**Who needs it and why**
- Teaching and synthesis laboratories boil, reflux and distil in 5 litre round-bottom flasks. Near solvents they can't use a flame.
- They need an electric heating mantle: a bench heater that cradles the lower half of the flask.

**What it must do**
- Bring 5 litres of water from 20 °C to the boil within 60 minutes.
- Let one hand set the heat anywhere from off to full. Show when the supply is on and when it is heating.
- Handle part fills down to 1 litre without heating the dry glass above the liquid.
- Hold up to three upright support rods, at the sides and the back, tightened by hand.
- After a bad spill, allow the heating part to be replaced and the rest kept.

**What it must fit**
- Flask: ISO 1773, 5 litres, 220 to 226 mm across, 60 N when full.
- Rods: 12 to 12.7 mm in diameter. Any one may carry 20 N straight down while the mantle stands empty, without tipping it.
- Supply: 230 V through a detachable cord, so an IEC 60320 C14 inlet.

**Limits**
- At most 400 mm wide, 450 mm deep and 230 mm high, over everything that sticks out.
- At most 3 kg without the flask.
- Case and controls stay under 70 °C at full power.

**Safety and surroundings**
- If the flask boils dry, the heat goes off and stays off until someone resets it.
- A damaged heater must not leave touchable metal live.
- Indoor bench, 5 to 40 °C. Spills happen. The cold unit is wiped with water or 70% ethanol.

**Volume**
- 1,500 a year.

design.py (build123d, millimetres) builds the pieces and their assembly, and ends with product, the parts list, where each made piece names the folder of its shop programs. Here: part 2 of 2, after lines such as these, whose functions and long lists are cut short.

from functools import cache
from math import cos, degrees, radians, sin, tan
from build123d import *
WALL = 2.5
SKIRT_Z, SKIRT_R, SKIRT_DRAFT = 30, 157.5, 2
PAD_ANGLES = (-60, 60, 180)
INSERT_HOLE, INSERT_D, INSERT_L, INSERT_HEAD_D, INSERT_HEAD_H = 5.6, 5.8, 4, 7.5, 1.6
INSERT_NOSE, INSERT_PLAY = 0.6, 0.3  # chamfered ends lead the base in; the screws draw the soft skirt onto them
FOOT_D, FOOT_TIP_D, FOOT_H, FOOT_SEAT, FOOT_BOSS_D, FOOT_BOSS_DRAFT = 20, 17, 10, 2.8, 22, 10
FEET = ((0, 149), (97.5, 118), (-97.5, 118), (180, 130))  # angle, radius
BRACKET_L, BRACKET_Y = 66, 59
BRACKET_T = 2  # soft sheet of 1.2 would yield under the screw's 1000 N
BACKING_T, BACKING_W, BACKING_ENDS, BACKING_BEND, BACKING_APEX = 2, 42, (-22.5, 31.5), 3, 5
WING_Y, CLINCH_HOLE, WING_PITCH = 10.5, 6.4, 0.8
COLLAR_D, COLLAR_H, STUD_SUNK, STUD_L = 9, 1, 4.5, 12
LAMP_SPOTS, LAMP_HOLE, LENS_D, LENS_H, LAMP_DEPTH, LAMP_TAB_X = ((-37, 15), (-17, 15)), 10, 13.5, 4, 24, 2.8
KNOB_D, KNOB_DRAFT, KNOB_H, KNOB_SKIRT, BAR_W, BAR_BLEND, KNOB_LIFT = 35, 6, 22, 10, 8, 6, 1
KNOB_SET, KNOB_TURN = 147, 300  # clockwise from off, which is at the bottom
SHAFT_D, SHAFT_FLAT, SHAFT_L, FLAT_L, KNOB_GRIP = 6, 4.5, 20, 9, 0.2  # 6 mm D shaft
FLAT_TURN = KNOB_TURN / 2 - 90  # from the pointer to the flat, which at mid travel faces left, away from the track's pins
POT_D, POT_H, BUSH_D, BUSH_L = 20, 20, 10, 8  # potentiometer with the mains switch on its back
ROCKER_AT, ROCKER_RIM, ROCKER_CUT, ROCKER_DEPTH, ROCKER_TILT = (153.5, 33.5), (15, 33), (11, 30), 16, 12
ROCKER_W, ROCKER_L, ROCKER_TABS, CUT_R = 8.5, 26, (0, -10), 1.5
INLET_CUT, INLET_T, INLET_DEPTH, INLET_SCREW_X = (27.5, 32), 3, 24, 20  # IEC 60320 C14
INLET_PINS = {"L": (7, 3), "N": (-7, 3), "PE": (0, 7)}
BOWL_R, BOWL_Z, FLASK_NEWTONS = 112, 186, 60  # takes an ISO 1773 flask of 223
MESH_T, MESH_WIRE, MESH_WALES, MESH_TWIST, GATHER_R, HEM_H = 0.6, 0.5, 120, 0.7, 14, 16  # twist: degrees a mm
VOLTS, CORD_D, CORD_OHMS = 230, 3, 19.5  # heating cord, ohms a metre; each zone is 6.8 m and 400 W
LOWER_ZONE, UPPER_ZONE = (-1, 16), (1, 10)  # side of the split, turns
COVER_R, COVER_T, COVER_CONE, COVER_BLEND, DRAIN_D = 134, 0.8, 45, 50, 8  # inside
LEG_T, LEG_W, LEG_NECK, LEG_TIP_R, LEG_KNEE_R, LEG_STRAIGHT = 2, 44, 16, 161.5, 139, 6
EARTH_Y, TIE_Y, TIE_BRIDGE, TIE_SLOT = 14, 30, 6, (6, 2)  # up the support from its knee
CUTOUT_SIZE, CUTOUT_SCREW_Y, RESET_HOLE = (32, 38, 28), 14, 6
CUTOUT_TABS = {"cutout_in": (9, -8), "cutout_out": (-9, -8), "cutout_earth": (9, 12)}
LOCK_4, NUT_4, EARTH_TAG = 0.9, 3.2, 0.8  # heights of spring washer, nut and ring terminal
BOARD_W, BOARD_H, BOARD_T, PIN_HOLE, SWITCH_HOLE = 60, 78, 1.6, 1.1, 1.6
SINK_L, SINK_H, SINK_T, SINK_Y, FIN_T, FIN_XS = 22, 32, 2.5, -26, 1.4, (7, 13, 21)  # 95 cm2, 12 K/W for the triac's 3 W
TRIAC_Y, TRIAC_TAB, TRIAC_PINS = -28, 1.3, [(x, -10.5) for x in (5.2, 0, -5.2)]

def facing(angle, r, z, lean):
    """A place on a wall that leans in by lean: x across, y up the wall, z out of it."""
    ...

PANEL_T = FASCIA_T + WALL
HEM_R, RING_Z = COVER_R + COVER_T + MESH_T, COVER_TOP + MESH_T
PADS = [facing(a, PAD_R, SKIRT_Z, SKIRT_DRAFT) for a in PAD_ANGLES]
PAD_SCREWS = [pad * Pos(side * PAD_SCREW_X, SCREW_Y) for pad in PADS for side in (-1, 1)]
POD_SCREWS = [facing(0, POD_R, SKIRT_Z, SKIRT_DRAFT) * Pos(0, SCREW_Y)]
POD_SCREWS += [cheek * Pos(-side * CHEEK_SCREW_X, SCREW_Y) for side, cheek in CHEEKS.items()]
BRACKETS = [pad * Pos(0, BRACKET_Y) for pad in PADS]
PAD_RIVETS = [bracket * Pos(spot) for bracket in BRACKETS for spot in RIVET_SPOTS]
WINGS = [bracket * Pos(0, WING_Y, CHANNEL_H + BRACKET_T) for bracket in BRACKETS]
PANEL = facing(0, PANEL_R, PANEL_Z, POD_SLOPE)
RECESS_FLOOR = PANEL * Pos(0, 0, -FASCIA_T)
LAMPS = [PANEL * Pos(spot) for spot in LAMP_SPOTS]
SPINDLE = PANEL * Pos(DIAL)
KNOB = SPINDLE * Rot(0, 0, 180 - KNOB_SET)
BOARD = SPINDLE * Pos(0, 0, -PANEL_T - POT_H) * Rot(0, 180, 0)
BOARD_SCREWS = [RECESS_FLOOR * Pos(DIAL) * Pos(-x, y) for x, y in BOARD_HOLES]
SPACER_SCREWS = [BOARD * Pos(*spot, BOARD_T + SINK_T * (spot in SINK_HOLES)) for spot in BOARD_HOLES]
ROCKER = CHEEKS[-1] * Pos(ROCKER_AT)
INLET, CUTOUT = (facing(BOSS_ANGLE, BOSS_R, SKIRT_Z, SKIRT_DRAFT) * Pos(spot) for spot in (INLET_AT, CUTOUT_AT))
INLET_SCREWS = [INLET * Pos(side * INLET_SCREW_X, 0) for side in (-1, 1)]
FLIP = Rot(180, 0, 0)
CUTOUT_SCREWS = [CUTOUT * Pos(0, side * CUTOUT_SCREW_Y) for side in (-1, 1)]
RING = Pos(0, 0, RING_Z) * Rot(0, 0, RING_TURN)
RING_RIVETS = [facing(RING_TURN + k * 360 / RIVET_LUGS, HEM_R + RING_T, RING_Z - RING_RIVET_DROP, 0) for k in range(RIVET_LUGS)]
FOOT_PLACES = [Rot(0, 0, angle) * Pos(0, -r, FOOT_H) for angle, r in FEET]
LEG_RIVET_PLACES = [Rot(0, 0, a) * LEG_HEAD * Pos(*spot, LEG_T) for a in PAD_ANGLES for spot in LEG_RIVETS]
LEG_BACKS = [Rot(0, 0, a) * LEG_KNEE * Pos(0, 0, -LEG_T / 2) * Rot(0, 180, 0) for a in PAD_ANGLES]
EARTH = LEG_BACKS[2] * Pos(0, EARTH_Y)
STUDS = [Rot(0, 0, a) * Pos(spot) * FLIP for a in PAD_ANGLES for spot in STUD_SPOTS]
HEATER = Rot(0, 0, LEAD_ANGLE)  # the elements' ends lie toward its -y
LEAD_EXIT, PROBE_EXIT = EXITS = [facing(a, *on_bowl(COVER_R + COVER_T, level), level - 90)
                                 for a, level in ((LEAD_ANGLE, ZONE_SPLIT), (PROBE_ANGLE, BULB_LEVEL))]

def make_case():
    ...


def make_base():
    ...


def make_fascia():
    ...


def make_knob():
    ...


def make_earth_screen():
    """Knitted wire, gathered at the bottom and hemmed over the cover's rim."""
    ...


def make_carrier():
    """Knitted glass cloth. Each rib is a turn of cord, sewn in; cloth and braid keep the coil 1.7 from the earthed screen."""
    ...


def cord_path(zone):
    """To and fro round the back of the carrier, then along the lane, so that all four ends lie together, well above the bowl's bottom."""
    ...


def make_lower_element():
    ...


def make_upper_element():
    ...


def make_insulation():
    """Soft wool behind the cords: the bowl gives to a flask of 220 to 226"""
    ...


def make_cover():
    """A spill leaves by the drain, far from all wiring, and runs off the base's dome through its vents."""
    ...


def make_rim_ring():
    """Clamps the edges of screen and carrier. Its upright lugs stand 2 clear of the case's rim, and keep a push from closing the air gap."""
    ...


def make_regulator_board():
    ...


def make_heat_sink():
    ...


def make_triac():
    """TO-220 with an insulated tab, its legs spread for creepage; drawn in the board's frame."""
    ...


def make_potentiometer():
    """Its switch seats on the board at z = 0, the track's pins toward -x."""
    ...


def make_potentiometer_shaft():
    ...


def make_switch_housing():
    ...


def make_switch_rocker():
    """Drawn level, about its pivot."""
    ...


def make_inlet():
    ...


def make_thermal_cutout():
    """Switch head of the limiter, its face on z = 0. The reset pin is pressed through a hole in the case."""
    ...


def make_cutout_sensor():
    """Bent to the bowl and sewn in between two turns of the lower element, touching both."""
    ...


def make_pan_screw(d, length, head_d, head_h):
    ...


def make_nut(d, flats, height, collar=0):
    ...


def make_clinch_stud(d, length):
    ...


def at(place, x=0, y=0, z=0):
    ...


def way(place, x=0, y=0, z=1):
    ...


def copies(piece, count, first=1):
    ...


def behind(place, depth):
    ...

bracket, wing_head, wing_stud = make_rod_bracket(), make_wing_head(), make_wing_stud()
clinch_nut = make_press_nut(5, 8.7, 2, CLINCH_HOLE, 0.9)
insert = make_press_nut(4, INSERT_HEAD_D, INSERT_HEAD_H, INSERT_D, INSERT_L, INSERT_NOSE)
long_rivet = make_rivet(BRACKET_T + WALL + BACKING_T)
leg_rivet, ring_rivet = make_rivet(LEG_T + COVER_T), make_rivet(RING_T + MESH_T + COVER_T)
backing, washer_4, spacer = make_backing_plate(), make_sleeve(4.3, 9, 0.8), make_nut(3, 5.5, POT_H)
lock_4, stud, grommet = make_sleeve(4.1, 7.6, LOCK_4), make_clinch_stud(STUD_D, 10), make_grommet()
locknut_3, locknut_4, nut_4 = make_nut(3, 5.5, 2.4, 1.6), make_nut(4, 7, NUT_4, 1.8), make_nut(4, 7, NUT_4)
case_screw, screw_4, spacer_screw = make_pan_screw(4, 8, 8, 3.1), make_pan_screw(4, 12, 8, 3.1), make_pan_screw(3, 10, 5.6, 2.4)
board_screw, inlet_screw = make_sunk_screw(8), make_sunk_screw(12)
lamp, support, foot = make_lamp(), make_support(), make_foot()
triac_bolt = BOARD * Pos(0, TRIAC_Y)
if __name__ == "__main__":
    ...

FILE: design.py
    bushes = [behind(place, WALL + INSERT_PLAY + INSERT_L) for place in PAD_SCREWS + POD_SCREWS]
    earth_seats = [EARTH * Pos(0, 0, z) for z in (EARTH_TAG, LOCK_4 + NUT_4 + 3 * EARTH_TAG)]  # the supply's earth has the first nut to itself

    assembly = Compound(children=[
        Location() * make_case(),  # Case-1
        Location() * make_base(),  # Base-1
        *[place * case_screw for place in PAD_SCREWS],  # Pad screw
        *[place * case_screw for place in POD_SCREWS],  # Pod screw
        *[place * insert for place in bushes],  # Base insert
        *[place * foot for place in FOOT_PLACES],  # Foot
        *[behind(place, FOOT_SEAT) * screw_4 for place in FOOT_PLACES],  # Foot screw
        *[place * Pos(0, 0, WALL) * washer_4 for place in FOOT_PLACES],  # Foot washer
        *[place * Pos(0, 0, WALL + 0.8) * locknut_4 for place in FOOT_PLACES],  # Foot nut
        *[place * bracket for place in BRACKETS],  # Rod bracket
        *[behind(place, BRACKET_T) * clinch_nut for place in WINGS],  # Clinch nut
        *[place * wing_head for place in WINGS],  # Wing head
        *[place * Pos(0, 0, STUD_SUNK) * wing_stud for place in WINGS],  # Clamp screw
        *[place * Pos(0, 0, BRACKET_T) * long_rivet for place in PAD_RIVETS],  # Bracket rivet
        *[place * backing for place in BRACKETS],  # Backing plate
        RECESS_FLOOR * make_fascia(),  # Fascia-1
        LAMPS[0] * lamp,  # Power lamp-1
        LAMPS[1] * lamp,  # Heat lamp-1
        KNOB * Pos(0, 0, KNOB_LIFT) * make_knob(),  # Knob-1
        BOARD * FLIP * make_potentiometer(),  # Potentiometer-1
        KNOB * Pos(0, 0, -PANEL_T - POT_H) * Rot(0, 0, FLAT_TURN) * make_potentiometer_shaft(),  # Potentiometer shaft-1
        SPINDLE * make_nut(BUSH_D, 14, 2),  # Bush nut-1
        BOARD * make_regulator_board(),  # Regulator board-1
        BOARD * Pos(0, SINK_Y, BOARD_T) * make_heat_sink(),  # Heat sink-1
        BOARD * Pos(0, 0, BOARD_T) * make_triac(),  # Triac-1
        triac_bolt * Pos(0, 0, BOARD_T + SINK_T + TRIAC_TAB) * make_pan_screw(3, 12, 5.6, 2.4),  # Triac screw-1
        triac_bolt * FLIP * locknut_3,  # Triac nut-1
        *[place * board_screw for place in BOARD_SCREWS],  # Board screw
        *[behind(place, WALL) * spacer for place in BOARD_SCREWS],  # Board spacer
        *[place * spacer_screw for place in SPACER_SCREWS],  # Spacer screw
        ROCKER * make_switch_housing(),  # Zone switch-1
        ROCKER * Pos(0, 0, 1) * Rot(-ROCKER_TILT, 0, 0) * make_switch_rocker(),  # Zone rocker-1
        INLET * make_inlet(),  # Mains inlet-1
        *[place * Pos(0, 0, INLET_T) * inlet_screw for place in INLET_SCREWS],  # Inlet screw
        *[behind(place, WALL) * locknut_3 for place in INLET_SCREWS],  # Inlet nut
        Location() * make_earth_screen(),  # Earth screen-1
        HEATER * make_carrier(),  # Carrier-1
        HEATER * make_lower_element(),  # Lower element-1
        HEATER * make_upper_element(),  # Upper element-1
        Location() * make_insulation(),  # Insulation-1
        Location() * make_cover(),  # Cartridge cover-1
        RING * make_rim_ring(),  # Rim ring-1
        *[Rot(0, 0, angle) * support for angle in PAD_ANGLES],  # Support
        *[place * leg_rivet for place in LEG_RIVET_PLACES],  # Support rivet
        *[place * ring_rivet for place in RING_RIVETS],  # Cover rivet
        *[place * Pos(0, 0, -LEG_T - BACKING_T) * stud for place in STUDS],  # Cartridge stud
        *[place * locknut_3 for place in STUDS],  # Cartridge nut
        *[place * Pos(0, 0, -COVER_T / 2 - 0.2) * grommet for place in EXITS],  # Grommet
        CUTOUT * Pos(0, 0, -WALL) * make_thermal_cutout(),  # Thermal cut-out-1
        Location() * make_cutout_sensor(),  # Cut-out sensor-1
        *[place * case_screw for place in CUTOUT_SCREWS],  # Cut-out screw
        EARTH * Pos(0, 0, -LEG_T) * make_clinch_stud(4, 15),  # Earth stud-1
        *[place * lock_4 for place in earth_seats],  # Earth washer
        *[place * Pos(0, 0, LOCK_4) * nut_4 for place in earth_seats],  # Earth nut
    ])

    POT = "rotary potentiometer 20 mm, 100k linear, with 2-pole rotary mains switch 250 V 10 A, board pins, M10 bush 8, D shaft 20"
    # The cords run at up to 450 C under a flask and near 600 C without one; the cover stays near 140 C.
    LIMITER = "capillary safety thermal cut-out 500 C +0/-25, manual reset, 250 V 16 A, stainless sensor 3 x 70, 6.3 mm tabs"
    CORD = {"bought": f"glass-braided heating cord {CORD_D} mm, nichrome coil on a glass core, {CORD_OHMS} ohm/m, 6.8 m for 230 V 400 W",
            "material": "nichrome in glass fibre", "finish": "white fabric", "grams": 75, "flexible": True}
    NYLON = {"material": "PA6", "finish": "white plastic"}
    SWITCH = "rocker switch 33 x 15, cut-out 30 x 11, panel 1.5 to 3.1, 1-pole, 250 V 16 A"
    NEON = "neon indicator lamp 230 V 0.2 W, snap-in, 10 mm hole, panel 2 to 3.6, 2.8 mm tabs"
    HOT_LEAD = "0.5 mm2 glass-braided nickel "  # bears the elements' 450 C
    UP, DOWN = [0, 0, 1], [0, 0, -1]
    CLAMPS = list(enumerate(("left clamp", "right clamp", "rear clamp"), 1))
    LOWER_AMPS, UPPER_AMPS = (round(VOLTS / (CORD_OHMS * cord_path(zone).length / 1000), 2) for zone in (LOWER_ZONE, UPPER_ZONE))
    AMPS = LOWER_AMPS + UPPER_AMPS

    def put(names, place, side, travel):
        return {"put": names, "from": way(place, z=side), "travel": travel}

    def put_each(piece, places, side, travel, first=1):
        return [put([name], place, side, travel) for name, place in zip(copies(piece, len(places), first), places)]

    def fit_clamp(n):
        pad = PADS[n - 1]
        return [{"group": f"bracket {n}", "steps": [{"put": [f"Rod bracket-{n}"]}, put([f"Clinch nut-{n}"], pad, -1, 20)]},
                put([f"@bracket {n}"], pad, 1, 20),
                {"group": f"backing {n}", "steps": [{"put": [f"Backing plate-{n}"]}, put(copies("Cartridge stud", 2, 2 * n - 1), FLIP, -1, 15)]},
                put([f"@backing {n}"], pad, -1, 30),
                put(copies("Bracket rivet", 4, 4 * n - 3), pad, 1, 25),
                {"group": f"wing screw {n}", "steps": [{"put": [f"Clamp screw-{n}"]}, put([f"Wing head-{n}"], pad, 1, 20)]},
                put([f"@wing screw {n}"], pad, 1, 15)]

    def header(ref):
        return {"board": "Regulator board-1", "ref": ref}

    def tab(copy, width, place):
        """A push-on tab that points along -z of place and is wide along its x."""
        return {"on": copy, "by": f"spade {width}", "at": at(place, z=-2), "out": way(place, z=-1), "row": way(place, 1, 0, 0)}

    def cutout_tab(name):
        return tab("Thermal cut-out-1", 6.3, CUTOUT * Pos(*CUTOUT_TABS[name], -WALL - CUTOUT_SIZE[2]) * Rot(0, 0, 90))

    def ring(seat, under, x, y):
        return {"on": "Earth stud-1", "by": "ring M4", "at": at(earth_seats[seat], z=-under * EARTH_TAG), "out": way(EARTH, x, y, 0), "row": way(EARTH)}

    def tie(n, bundle):
        return {"tie": f"Support-{n}", "at": at(LEG_BACKS[n - 1], 0, TIE_Y, bundle / 2), "along": way(LEG_BACKS[n - 1], 1, 0, 0)}

    def cold_end(name, zone, end):
        place = Location((HEATER * Pos(cord_path(zone) @ end)).position, LEAD_EXIT.orientation)
        return {"on": f"{name} element-1", "by": "weld", "at": at(place, z=CORD_D / 2), "out": way(place), "after": "Upper element-1"}

    hem = facing(150, HEM_R, RING_Z - HEM_H + 3, 0)
    harnesses = [
        {"name": "Heater", "after": "Zone switch-1",  # the cold leads come out of the cartridge with it, and take their plug outside
         "ends": {"board": {**header("J2"), "fitted_in_place": True},
                  **{name: tab("Zone switch-1", 6.3, ROCKER * Pos(0, y, -ROCKER_DEPTH)) for name, y in zip(("zone_in", "zone_out"), ROCKER_TABS)},
                  "lower_in": cold_end("Lower", LOWER_ZONE, 0), "lower_out": cold_end("Lower", LOWER_ZONE, 1),
                  "upper_in": cold_end("Upper", UPPER_ZONE, 0), "upper_out": cold_end("Upper", UPPER_ZONE, 1)},
         "holds": {"pod": {"at": [-42, -102, 52], "along": [0.9, -0.45, 0]}, "tie": tie(1, 5),
                   "bore": {"at": at(LEAD_EXIT, z=4), "along": way(LEAD_EXIT)}},
         "runs": [["board", 58, "pod"], ["zone_in", 72, [-18, -140, 58], "pod"], ["zone_out", 72, [-18, -140, 49], "pod"],
                  {"via": ["pod", 85, "tie", 80, "bore"], "cover": "white sleeve"},
                  *[["bore", 24, f"{zone}_{end}"] for zone in ("lower", "upper") for end in ("in", "out")]],
         "wires": [["OUT", "board.4", "lower_in.1", HOT_LEAD + "brown", LOWER_AMPS], ["N", "board.1", "lower_out.1", HOT_LEAD + "blue", LOWER_AMPS],
                   ["OUT", "board.5", "zone_in.1", HOT_LEAD + "brown", UPPER_AMPS], ["UPPER", "zone_out.1", "upper_in.1", HOT_LEAD + "black", UPPER_AMPS],
                   ["N", "board.2", "upper_out.1", HOT_LEAD + "blue", UPPER_AMPS]]},
        {"name": "Supply", "after": "Zone switch-1",
         "ends": {"board": header("J1"), "cutout_in": cutout_tab("cutout_in"), "cutout_out": cutout_tab("cutout_out"),
                  **{name: tab("Mains inlet-1", 6.3, INLET * Pos(*spot, -INLET_DEPTH) * Rot(0, 0, 90)) for name, spot in INLET_PINS.items()},
                  "stud": ring(0, 1, 1, 0)},
         "holds": {"rear": {"at": at(INLET, 0, -4, -62), "along": way(INLET, 0, -0.3, -1)}, "tie": tie(2, 4.4)},
         "runs": [["L", 28, "rear"], ["N", 28, "rear"], ["PE", 30, "rear"], ["rear", 50, "cutout_in"], ["rear", 110, "stud"],
                  ["rear", 140, "tie"], ["cutout_out", 105, "tie"], ["tie", 140, "board"]],
         "wires": [["L_FUSED", "L.1", "cutout_in.1", "0.75 mm2 silicone brown", AMPS], ["L_IN", "cutout_out.1", "board.1", "0.75 mm2 silicone brown", AMPS],
                   ["N_IN", "N.1", "board.3", "0.75 mm2 silicone blue", AMPS], ["PE", "PE.1", "stud.1", "0.75 mm2 silicone green-yellow"]]},
        {"name": "Screen earth", "after": "Earth nut-1",
         "ends": {"stud": ring(1, 2, -1, 0),
                  "hem": {"on": "Earth screen-1", "by": "weld", "at": at(hem), "out": way(hem, 0, -0.8, 0.6), "after": "Rim ring-1"}},
         "holds": {"tie": tie(3, 1.8)},
         "runs": [["stud", 35, "tie", 160, at(hem, 0, -60, -4), "hem"]],
         "wires": [["PE", "stud.1", "hem.1", "0.75 mm2 PTFE green-yellow"]]},
        {"name": "Cut-out earth", "after": "Earth nut-1",
         "ends": {"stud": ring(1, 1, 1, 0), "cutout": cutout_tab("cutout_earth")},
         "runs": [["stud", 155, at(INLET, 0, 16, -52), "cutout"]],
         "wires": [["PE", "stud.1", "cutout.1", "0.75 mm2 silicone green-yellow"]]},
        {"name": "Lamps", "after": "Heat lamp-1",
         "ends": {"board": {**header("J3"), "after": "Potentiometer-1"},
                  **{f"{name}_{pole}": tab(f"{name} lamp-1", 2.8, place * Pos(side * LAMP_TAB_X, 0, -LAMP_DEPTH) * Rot(0, 0, 90))
                     for name, place in zip(("Power", "Heat"), LAMPS) for pole, side in (("L", -1), ("N", 1))}},
         "holds": {"fork": {"at": at(PANEL, -4, 24, -56), "along": [-1, 0, 0]}},
         "runs": [["board", 38, "fork"], ["fork", 50, "Power_L"], ["fork", 30, "Heat_L"], ["fork", 26, "Heat_N"], ["Heat_N", 32, "Power_N"]],
         "wires": [[net, start, f"{end}.1", f"0.5 mm2 PTFE {colour}", 0.001] for net, start, end, colour in
                   (("L", "board.1", "Power_L", "brown"), ("N", "board.2", "Heat_N", "blue"),
                    ("N", "Heat_N.1", "Power_N", "blue"), ("OUT", "board.3", "Heat_L", "black"))]},
    ]

    product = {
        "name": "Heating mantle for a 5 litre round-bottom flask",
        "yearly": 1500,
        "pieces": {
            "Case": {"folder": "case", "material": "PP V0", "finish": "#3f7fe6 plastic"},
            "Base": {"folder": "base", "material": "PP V0", "finish": "#a9b8b6 plastic"},
            "Rod bracket": {"folder": "rod_bracket", "material": "stainless steel 304", "finish": "stainless steel"},
            "Backing plate": {"folder": "backing_plate", "material": "structural steel S355", "finish": "zinc steel"},
            "Wing head": {"folder": "wing_head", "material": "PA6", "finish": "black plastic"},
            "Fascia": {"folder": "fascia", "material": "PC", "finish": "#d9dfe3 plastic"},
            "Knob": {"folder": "knob", "material": "ABS", "finish": "black plastic"},
            "Regulator board": {"folder": "regulator_board", "material": "FR4", "finish": "green plastic"},
            "Heat sink": {"folder": "heat_sink", "material": "aluminium 6063-T6", "finish": "black anodised aluminium"},
            "Carrier": {"folder": "carrier", "material": "fabric", "finish": "white fabric"},  # knitted E-glass yarn, 550 C
            "Lower element": CORD,
            "Upper element": CORD,
            "Insulation": {"folder": "insulation", "material": "felt", "finish": "white felt"},  # needled mineral wool, 650 C
            "Cartridge cover": {"folder": "cover", "material": "aluminium 1050-H14", "finish": "aluminium"},
            "Rim ring": {"folder": "rim_ring", "material": "stainless steel 304", "finish": "blackened steel"},
            "Support": {"folder": "support", "material": "stainless steel 304", "finish": "stainless steel"},
            "Earth screen": {"bought": "knitted wire mesh, stainless 304, 0.24 mm wire, stocking off the roll",
                             "material": "stainless steel 304", "finish": "stainless steel", "grams": 45},
            "Pad screw": {"bought": "ISO7045 M4x8", "finish": "blackened steel"},
            "Pod screw": {"bought": "ISO7045 M4x8", "finish": "blackened steel"},
            "Base insert": {"bought": "headed press-in bush for thin plastics, knurled, M4, shank 4, hole 5.6", "material": "brass", "finish": "brass", "grams": 0.7,
                            "threads": [{"male": False, "d": 4, "pitch": 0.7, "from": [0, 0, -INSERT_L], "to": [0, 0, INSERT_HEAD_H]}]},
            "Foot": {"bought": "rubber foot 20 x 10, screw hole M4, 9 kg", "material": "rubber", "finish": "black rubber", "grams": 3.5},
            "Foot screw": {"bought": "ISO7045 M4x12"},
            "Foot washer": {"bought": "ISO7089 M4"},
            "Foot nut": {"bought": "ISO10511 M4"},
            "Clinch nut": {"bought": "CLINCH M5", "material": "stainless steel 17-4PH", "finish": "stainless steel"},  # harder than the bracket
            "Clamp screw": {"bought": "ISO4017 M5x12"},
            "Bracket rivet": {"bought": "steel multi-grip blind rivet 3.2 x 13, dome, zinc steel, grip 4 to 9",
                              "material": "mild steel", "finish": "zinc steel", "grams": 1, "set": True},
            "Support rivet": {"bought": "blind rivet 3.2 x 6, dome, aluminium, grip 1.5 to 3.5",
                              "material": "aluminium", "finish": "aluminium", "grams": 0.35, "set": True},
            "Cover rivet": {"bought": "blind rivet 3.2 x 6, dome, aluminium, grip 1.5 to 3.5",
                            "material": "aluminium", "finish": "aluminium", "grams": 0.35, "set": True},
            "Power lamp": {"bought": NEON + ", clear", "material": "PC", "finish": "clear", "grams": 3},
            "Heat lamp": {"bought": NEON + ", amber", "material": "PC", "finish": "#e0700c plastic", "grams": 3},
            "Potentiometer": {"bought": POT, "material": "PA6-GF30", "finish": "black plastic", "grams": 12,
                              "threads": [{"male": True, "d": BUSH_D, "pitch": 0.75, "from": [0, 0, POT_H + 0.5], "to": [0, 0, POT_H + BUSH_L]}]},
            "Potentiometer shaft": {"bought": POT, "material": "PA6-GF30", "finish": "black plastic", "grams": 0.8},
            "Bush nut": {"bought": "thin panel nut M10x0.75, hexagon 14, 2 thick, brass", "material": "brass", "finish": "nickel", "grams": 1.5,
                         "threads": [{"male": False, "d": BUSH_D, "pitch": 0.75, "from": [0, 0, 0], "to": [0, 0, 2]}]},
            "Triac": {"bought": "triac BTA16-600B, 600 V 16 A, TO-220 with insulated tab", "material": "epoxy", "finish": "black plastic", "grams": 2.3},
            "Triac screw": {"bought": "ISO7045 M3x12"},
            "Triac nut": {"bought": "ISO10511 M3"},
            "Board screw": {"bought": "ISO10642 M3x8", **NYLON},  # no metal leads from the mains side of the board to the fascia
            "Board spacer": {"bought": "hexagon standoff M3 x 20, female-female, 5.5 across flats, nylon", **NYLON, "grams": 0.5,
                             "threads": [{"male": False, "d": 3, "pitch": 0.5, "from": [0, 0, 0], "to": [0, 0, POT_H]}]},
            "Spacer screw": {"bought": "ISO7045 M3x10"},
            "Zone switch": {"bought": SWITCH, "material": "PA6", "finish": "black plastic", "grams": 6},
            "Zone rocker": {"bought": SWITCH, "material": "PA6", "finish": "black plastic", "grams": 1.3},
            "Mains inlet": {"bought": "IEC appliance inlet C14, 250 V 10 A, with two fuses 5 x 20 F 5 A, screwed, 6.3 mm tabs",
                            "material": "PA6", "finish": "black plastic", "grams": 20},
            "Inlet screw": {"bought": "ISO10642 M3x12"},
            "Inlet nut": {"bought": "ISO10511 M3"},
            "Grommet": {"bought": "silicone grommet for a 14 mm hole, 14 x 10, 1 mm panel", "material": "silicone", "finish": "black rubber", "grams": 0.6},
            "Thermal cut-out": {"bought": LIMITER, "material": "zinc steel", "finish": "zinc steel", "grams": 55,
                                "threads": [{"male": False, "d": 4, "pitch": 0.7, "from": [0, y, 0], "to": [0, y, -7]} for y in (-CUTOUT_SCREW_Y, CUTOUT_SCREW_Y)]},
            "Cut-out sensor": {"bought": LIMITER, "material": "stainless steel", "finish": "stainless steel", "grams": 5, "flexible": True},
            "Cut-out screw": {"bought": "ISO7045 M4x8", "finish": "blackened steel"},
            "Cartridge stud": {"bought": "STUD M3x10"},
            "Cartridge nut": {"bought": "ISO10511 M3"},
            "Earth stud": {"bought": "STUD M4x15", "material": "stainless steel 17-4PH", "finish": "stainless steel"},  # harder than the support
            "Earth washer": {"bought": "spring lock washer M4, DIN 127 B, 4.1 x 7.6 x 0.9", "material": "zinc steel", "finish": "zinc steel", "grams": 0.2},
            "Earth nut": {"bought": "ISO4032 M4"},
        },
        "bodies": {"frame": ["Case-1"], "knob": ["Knob-1", "Potentiometer shaft-1"], "rocker": ["Zone rocker-1"],
                   **{name: [f"Wing head-{n}", f"Clamp screw-{n}"] for n, name in CLAMPS}},
        "joins": [
            ["Knob-1", "Potentiometer shaft-1", "press"],
            ["Power lamp-1", "Case-1", "snap"], ["Heat lamp-1", "Case-1", "snap"], ["Zone switch-1", "Case-1", "snap"],
            ["Potentiometer-1", "Regulator board-1", "solder"], ["Triac-1", "Regulator board-1", "solder"],
            ["Fascia-1", "Case-1", "glue"],  # self-adhesive back, an acrylic for polypropylene
            *[[name, "Carrier-1", "sew"] for name in ("Lower element-1", "Upper element-1", "Cut-out sensor-1")],  # with glass thread
            *[[name, "Cartridge cover-1", "snap"] for name in copies("Grommet", 2)],
            *[[name, f"Backing plate-{k // 2 + 1}", "press"] for k, name in enumerate(copies("Cartridge stud", len(STUDS)))],
            ["Earth stud-1", "Support-3", "press"],
            *[[name, "Base-1", "press"] for name in copies("Base insert", len(bushes))],
            *[[f"Clinch nut-{n}", f"Rod bracket-{n}", "press"] for n, _ in CLAMPS],  # clinched: the sheet flows into its undercut
            *[[f"Wing head-{n}", f"Clamp screw-{n}", "overmould"] for n, _ in CLAMPS],
        ],
        "joints": [
            {"name": "heat", "type": "hinge", "on": "frame", "moves": "knob", "at": at(SPINDLE), "axis": way(SPINDLE, z=-1),
             "range": [-KNOB_SET, KNOB_TURN - KNOB_SET], "holds_by": ["Potentiometer-1", "Potentiometer shaft-1"]},
            {"name": "zone", "type": "hinge", "on": "frame", "moves": "rocker", "at": at(ROCKER, z=1), "axis": way(ROCKER, 1, 0, 0),
             "range": [0, 2 * ROCKER_TILT], "holds_by": ["Zone switch-1", "Zone rocker-1"]},
            *[{"name": name, "type": "screw", "on": "frame", "moves": name, "at": at(WINGS[n - 1]), "axis": way(WINGS[n - 1]),
               "pitch": WING_PITCH, "range": [0, 360 * (STUD_L - STUD_SUNK) / WING_PITCH], "comes_out": True} for n, name in CLAMPS],
        ],
        "stops": [{"joint": name, "at": 0, "between": [f"Wing head-{n}", f"Rod bracket-{n}"]} for n, name in CLAMPS],
        "order": [
            {"put": ["Case-1"]},
            *[step for n, _ in CLAMPS for step in fit_clamp(n)],
            put(["Mains inlet-1"], INLET, 1, 40), put(copies("Inlet screw", 2), INLET, 1, 20), put(copies("Inlet nut", 2), INLET, -1, 35),
            {"group": "heater bowl", "steps": [
                {"put": ["Carrier-1"]},
                {"put": ["Lower element-1"], "in_place": "wound"}, {"put": ["Upper element-1"], "in_place": "wound"}]},
            {"group": "cartridge", "steps": [
                {"put": ["Cartridge cover-1"]},
                *put_each("Support", LEG_RIVET_PLACES[:4:2], 1, 20),
                {"group": "earth support", "steps": [{"put": ["Support-3"]}, put(["Earth stud-1"], EARTH, -1, 20)]},
                put(["@earth support"], LEG_RIVET_PLACES[-1], 1, 20),
                *put_each("Support rivet", LEG_RIVET_PLACES, 1, 10),
                *put_each("Grommet", EXITS, 1, 10),
                *[{"put": [name], "from": UP, "travel": 150} for name in ("Insulation-1", "@heater bowl")],
                {"put": ["Cut-out sensor-1"], "in_place": "threaded"},  # through grommet and wool; sewn on while the bowl is held 80 up
                *[{"put": [name], "from": UP, "travel": 150} for name in ("Earth screen-1", "Rim ring-1")],
                *put_each("Cover rivet", RING_RIVETS, 1, 10)]},
            {"put": ["@cartridge"], "from": DOWN, "travel": 180},
            {"put": copies("Cartridge nut", len(STUDS)), "from": DOWN, "travel": 20},
            put(["Thermal cut-out-1"], CUTOUT, -1, 10), put(copies("Cut-out screw", 2), CUTOUT, 1, 15),  # until now it hung on its capillary
            {"group": "regulator", "steps": [
                {"put": ["Regulator board-1"]},
                put(["Heat sink-1"], BOARD, 1, 20), put(["Triac-1"], BOARD, 1, 35),
                put(["Triac screw-1", *copies("Spacer screw", 3)], BOARD, 1, 40),
                put(["Triac nut-1", *copies("Board spacer", 3)], BOARD, -1, 20),
                put(["Potentiometer-1", "Potentiometer shaft-1"], BOARD, -1, 20)]},
            {"put": ["@regulator"], "path": [way(PANEL, z=-SHAFT_L - 2), [0, 0, -90]]},
            put(copies("Board screw", 3), PANEL, 1, 20),
            put(["Fascia-1"], PANEL, 1, 20), put(["Bush nut-1"], PANEL, 1, 20), put(["Knob-1"], PANEL, 1, 20),
            put(["Power lamp-1", "Heat lamp-1"], PANEL, 1, 40),
            put(["Zone switch-1", "Zone rocker-1"], ROCKER, 1, 30),
            *[put([f"Earth {piece}-{n}"], EARTH, 1, 20) for n in (1, 2) for piece in ("washer", "nut")],
            {"group": "base", "steps": [
                {"put": ["Base-1"]},
                *put_each("Base insert", PAD_SCREWS + POD_SCREWS, -1, 10),
                *[{"put": copies(piece, len(FEET)), "from": side, "travel": 40}
                  for piece, side in (("Foot", DOWN), ("Foot screw", DOWN), ("Foot washer", UP), ("Foot nut", UP))]]},
            {"put": ["@base"], "from": DOWN, "travel": 30},
            *put_each("Pad screw", PAD_SCREWS, 1, 18), *put_each("Pod screw", POD_SCREWS, 1, 18),
        ],
        "show": [
            {"move": {"heat": -KNOB_SET, **{name: 1800 for _, name in CLAMPS}}, "seconds": 1.5},
            {"move": {"zone": 2 * ROCKER_TILT}, "seconds": 0.5},
            {"move": {"heat": KNOB_TURN - KNOB_SET}, "light": True, "seconds": 2},
            {"move": {"zone": 0}, "light": True, "seconds": 0.5},
            {"move": {"heat": 0, **{name: 0 for _, name in CLAMPS}}, "light": True, "seconds": 1.5},
        ],
        "carries": [{"on": ["Earth screen-1"], "newtons": FLASK_NEWTONS}],
        "harnesses": harnesses,
        "spec": {
            "size": [343, 390, 203], "grams": 2540, "volts": VOLTS, "watts": round(VOLTS * AMPS, -1),
            "hot": {"Lower element-1": 450, "Upper element-1": 450},
            "mates": [["Earth screen-1", "round flask 5000 ml"], ["Rod bracket-1", "rod 12"], ["Mains inlet-1", "C14"]],
            "wetted": [], "meets": ["water", "ethanol"], "range_c": [5, 40],
            "loads": [{"joint": "left clamp", "newton_metres": 1}, {"joint": "heat", "newton_metres": 0.15}],
            "acts": [
                {"act": "lift", "mate": "bench", "grip": "Case-1", "from": 0, "to": 100, "at": [SKIRT_R, 0, SKIRT_Z],
                 "by": ["its weight"], "curve": [[0, 25], [100, 25]], "source": "worked"},
                {"act": "back off the wing screw", "joint": "left clamp", "from": 0, "to": 1800, "grip": "Wing head-1", "at": at(WINGS[0], z=8),
                 "hold": "Case-1", "by": [["Clamp screw-1", "Clinch nut-1"]], "curve": [[0, 20], [30, 5], [1800, 5]], "source": "worked"},
                {"act": "lower the rod into its channel", "mate": "rod 12", "from": 0, "to": 80, "at": at(BRACKETS[0], 0, BRACKET_L / 2, 2),
                 "hold": "Case-1", "by": ["its weight"], "curve": [[0, -5], [80, -5]], "source": "worked"},
                {"act": "tighten the wing screw on a 12.7 rod", "joint": "left clamp", "from": 1800, "to": 1000, "grip": "Wing head-1", "at": at(WINGS[0], z=8),
                 "hold": "Case-1", "by": [["Clamp screw-1", "Clinch nut-1"], "the rod in its groove"], "curve": [[1800, 5], [1055, 5], [1000, 700]], "source": "worked"},
                {"act": "plug in the cord", "mate": "IEC C13 connector", "from": 0, "to": 16, "at": at(INLET, 0, 5, INLET_T),
                 "hold": "Case-1", "by": ["the connector's contacts"], "curve": [[0, 2], [6, 30], [15, 25], [16, 50]], "source": "worked"},
                {"act": "lower the full flask into the bowl", "mate": "round-bottom flask 5 l", "from": 0, "to": 110, "at": [0, 0, BOWL_Z],
                 "hold": "Case-1", "by": ["its weight"], "curve": [[0, -FLASK_NEWTONS], [108, -FLASK_NEWTONS], [110, 0]], "source": "worked"},
                {"act": "switch the upper zone", "joint": "zone", "from": 0, "to": 2 * ROCKER_TILT, "grip": "Zone rocker-1", "at": at(ROCKER, 0, -9, 6.7),
                 "hold": "Case-1", "by": ["the bought switch's over-centre spring"], "curve": [[0, 2], [8, 5], [12, 0], [20, -2], [24, 5]], "source": "worked"},
                {"act": "set the heat", "joint": "heat", "from": -KNOB_SET, "to": KNOB_TURN - KNOB_SET, "grip": "Knob-1", "at": at(KNOB, z=18),
                 "hold": "Case-1", "by": ["grease", "the bought switch's cam"],
                 "curve": [[turn - KNOB_SET, torque] for turn, torque in ((0, 20), (15, 60), (30, 20), (KNOB_TURN, 20))], "source": "worked"},
                {"act": "lift the flask out", "mate": "round-bottom flask 5 l", "from": 0, "to": 110, "at": [0, 0, BOWL_Z],
                 "hold": "Case-1", "by": ["its weight"], "curve": [[0, 0], [2, FLASK_NEWTONS], [110, FLASK_NEWTONS]], "source": "worked"},
            ],
        },
    }
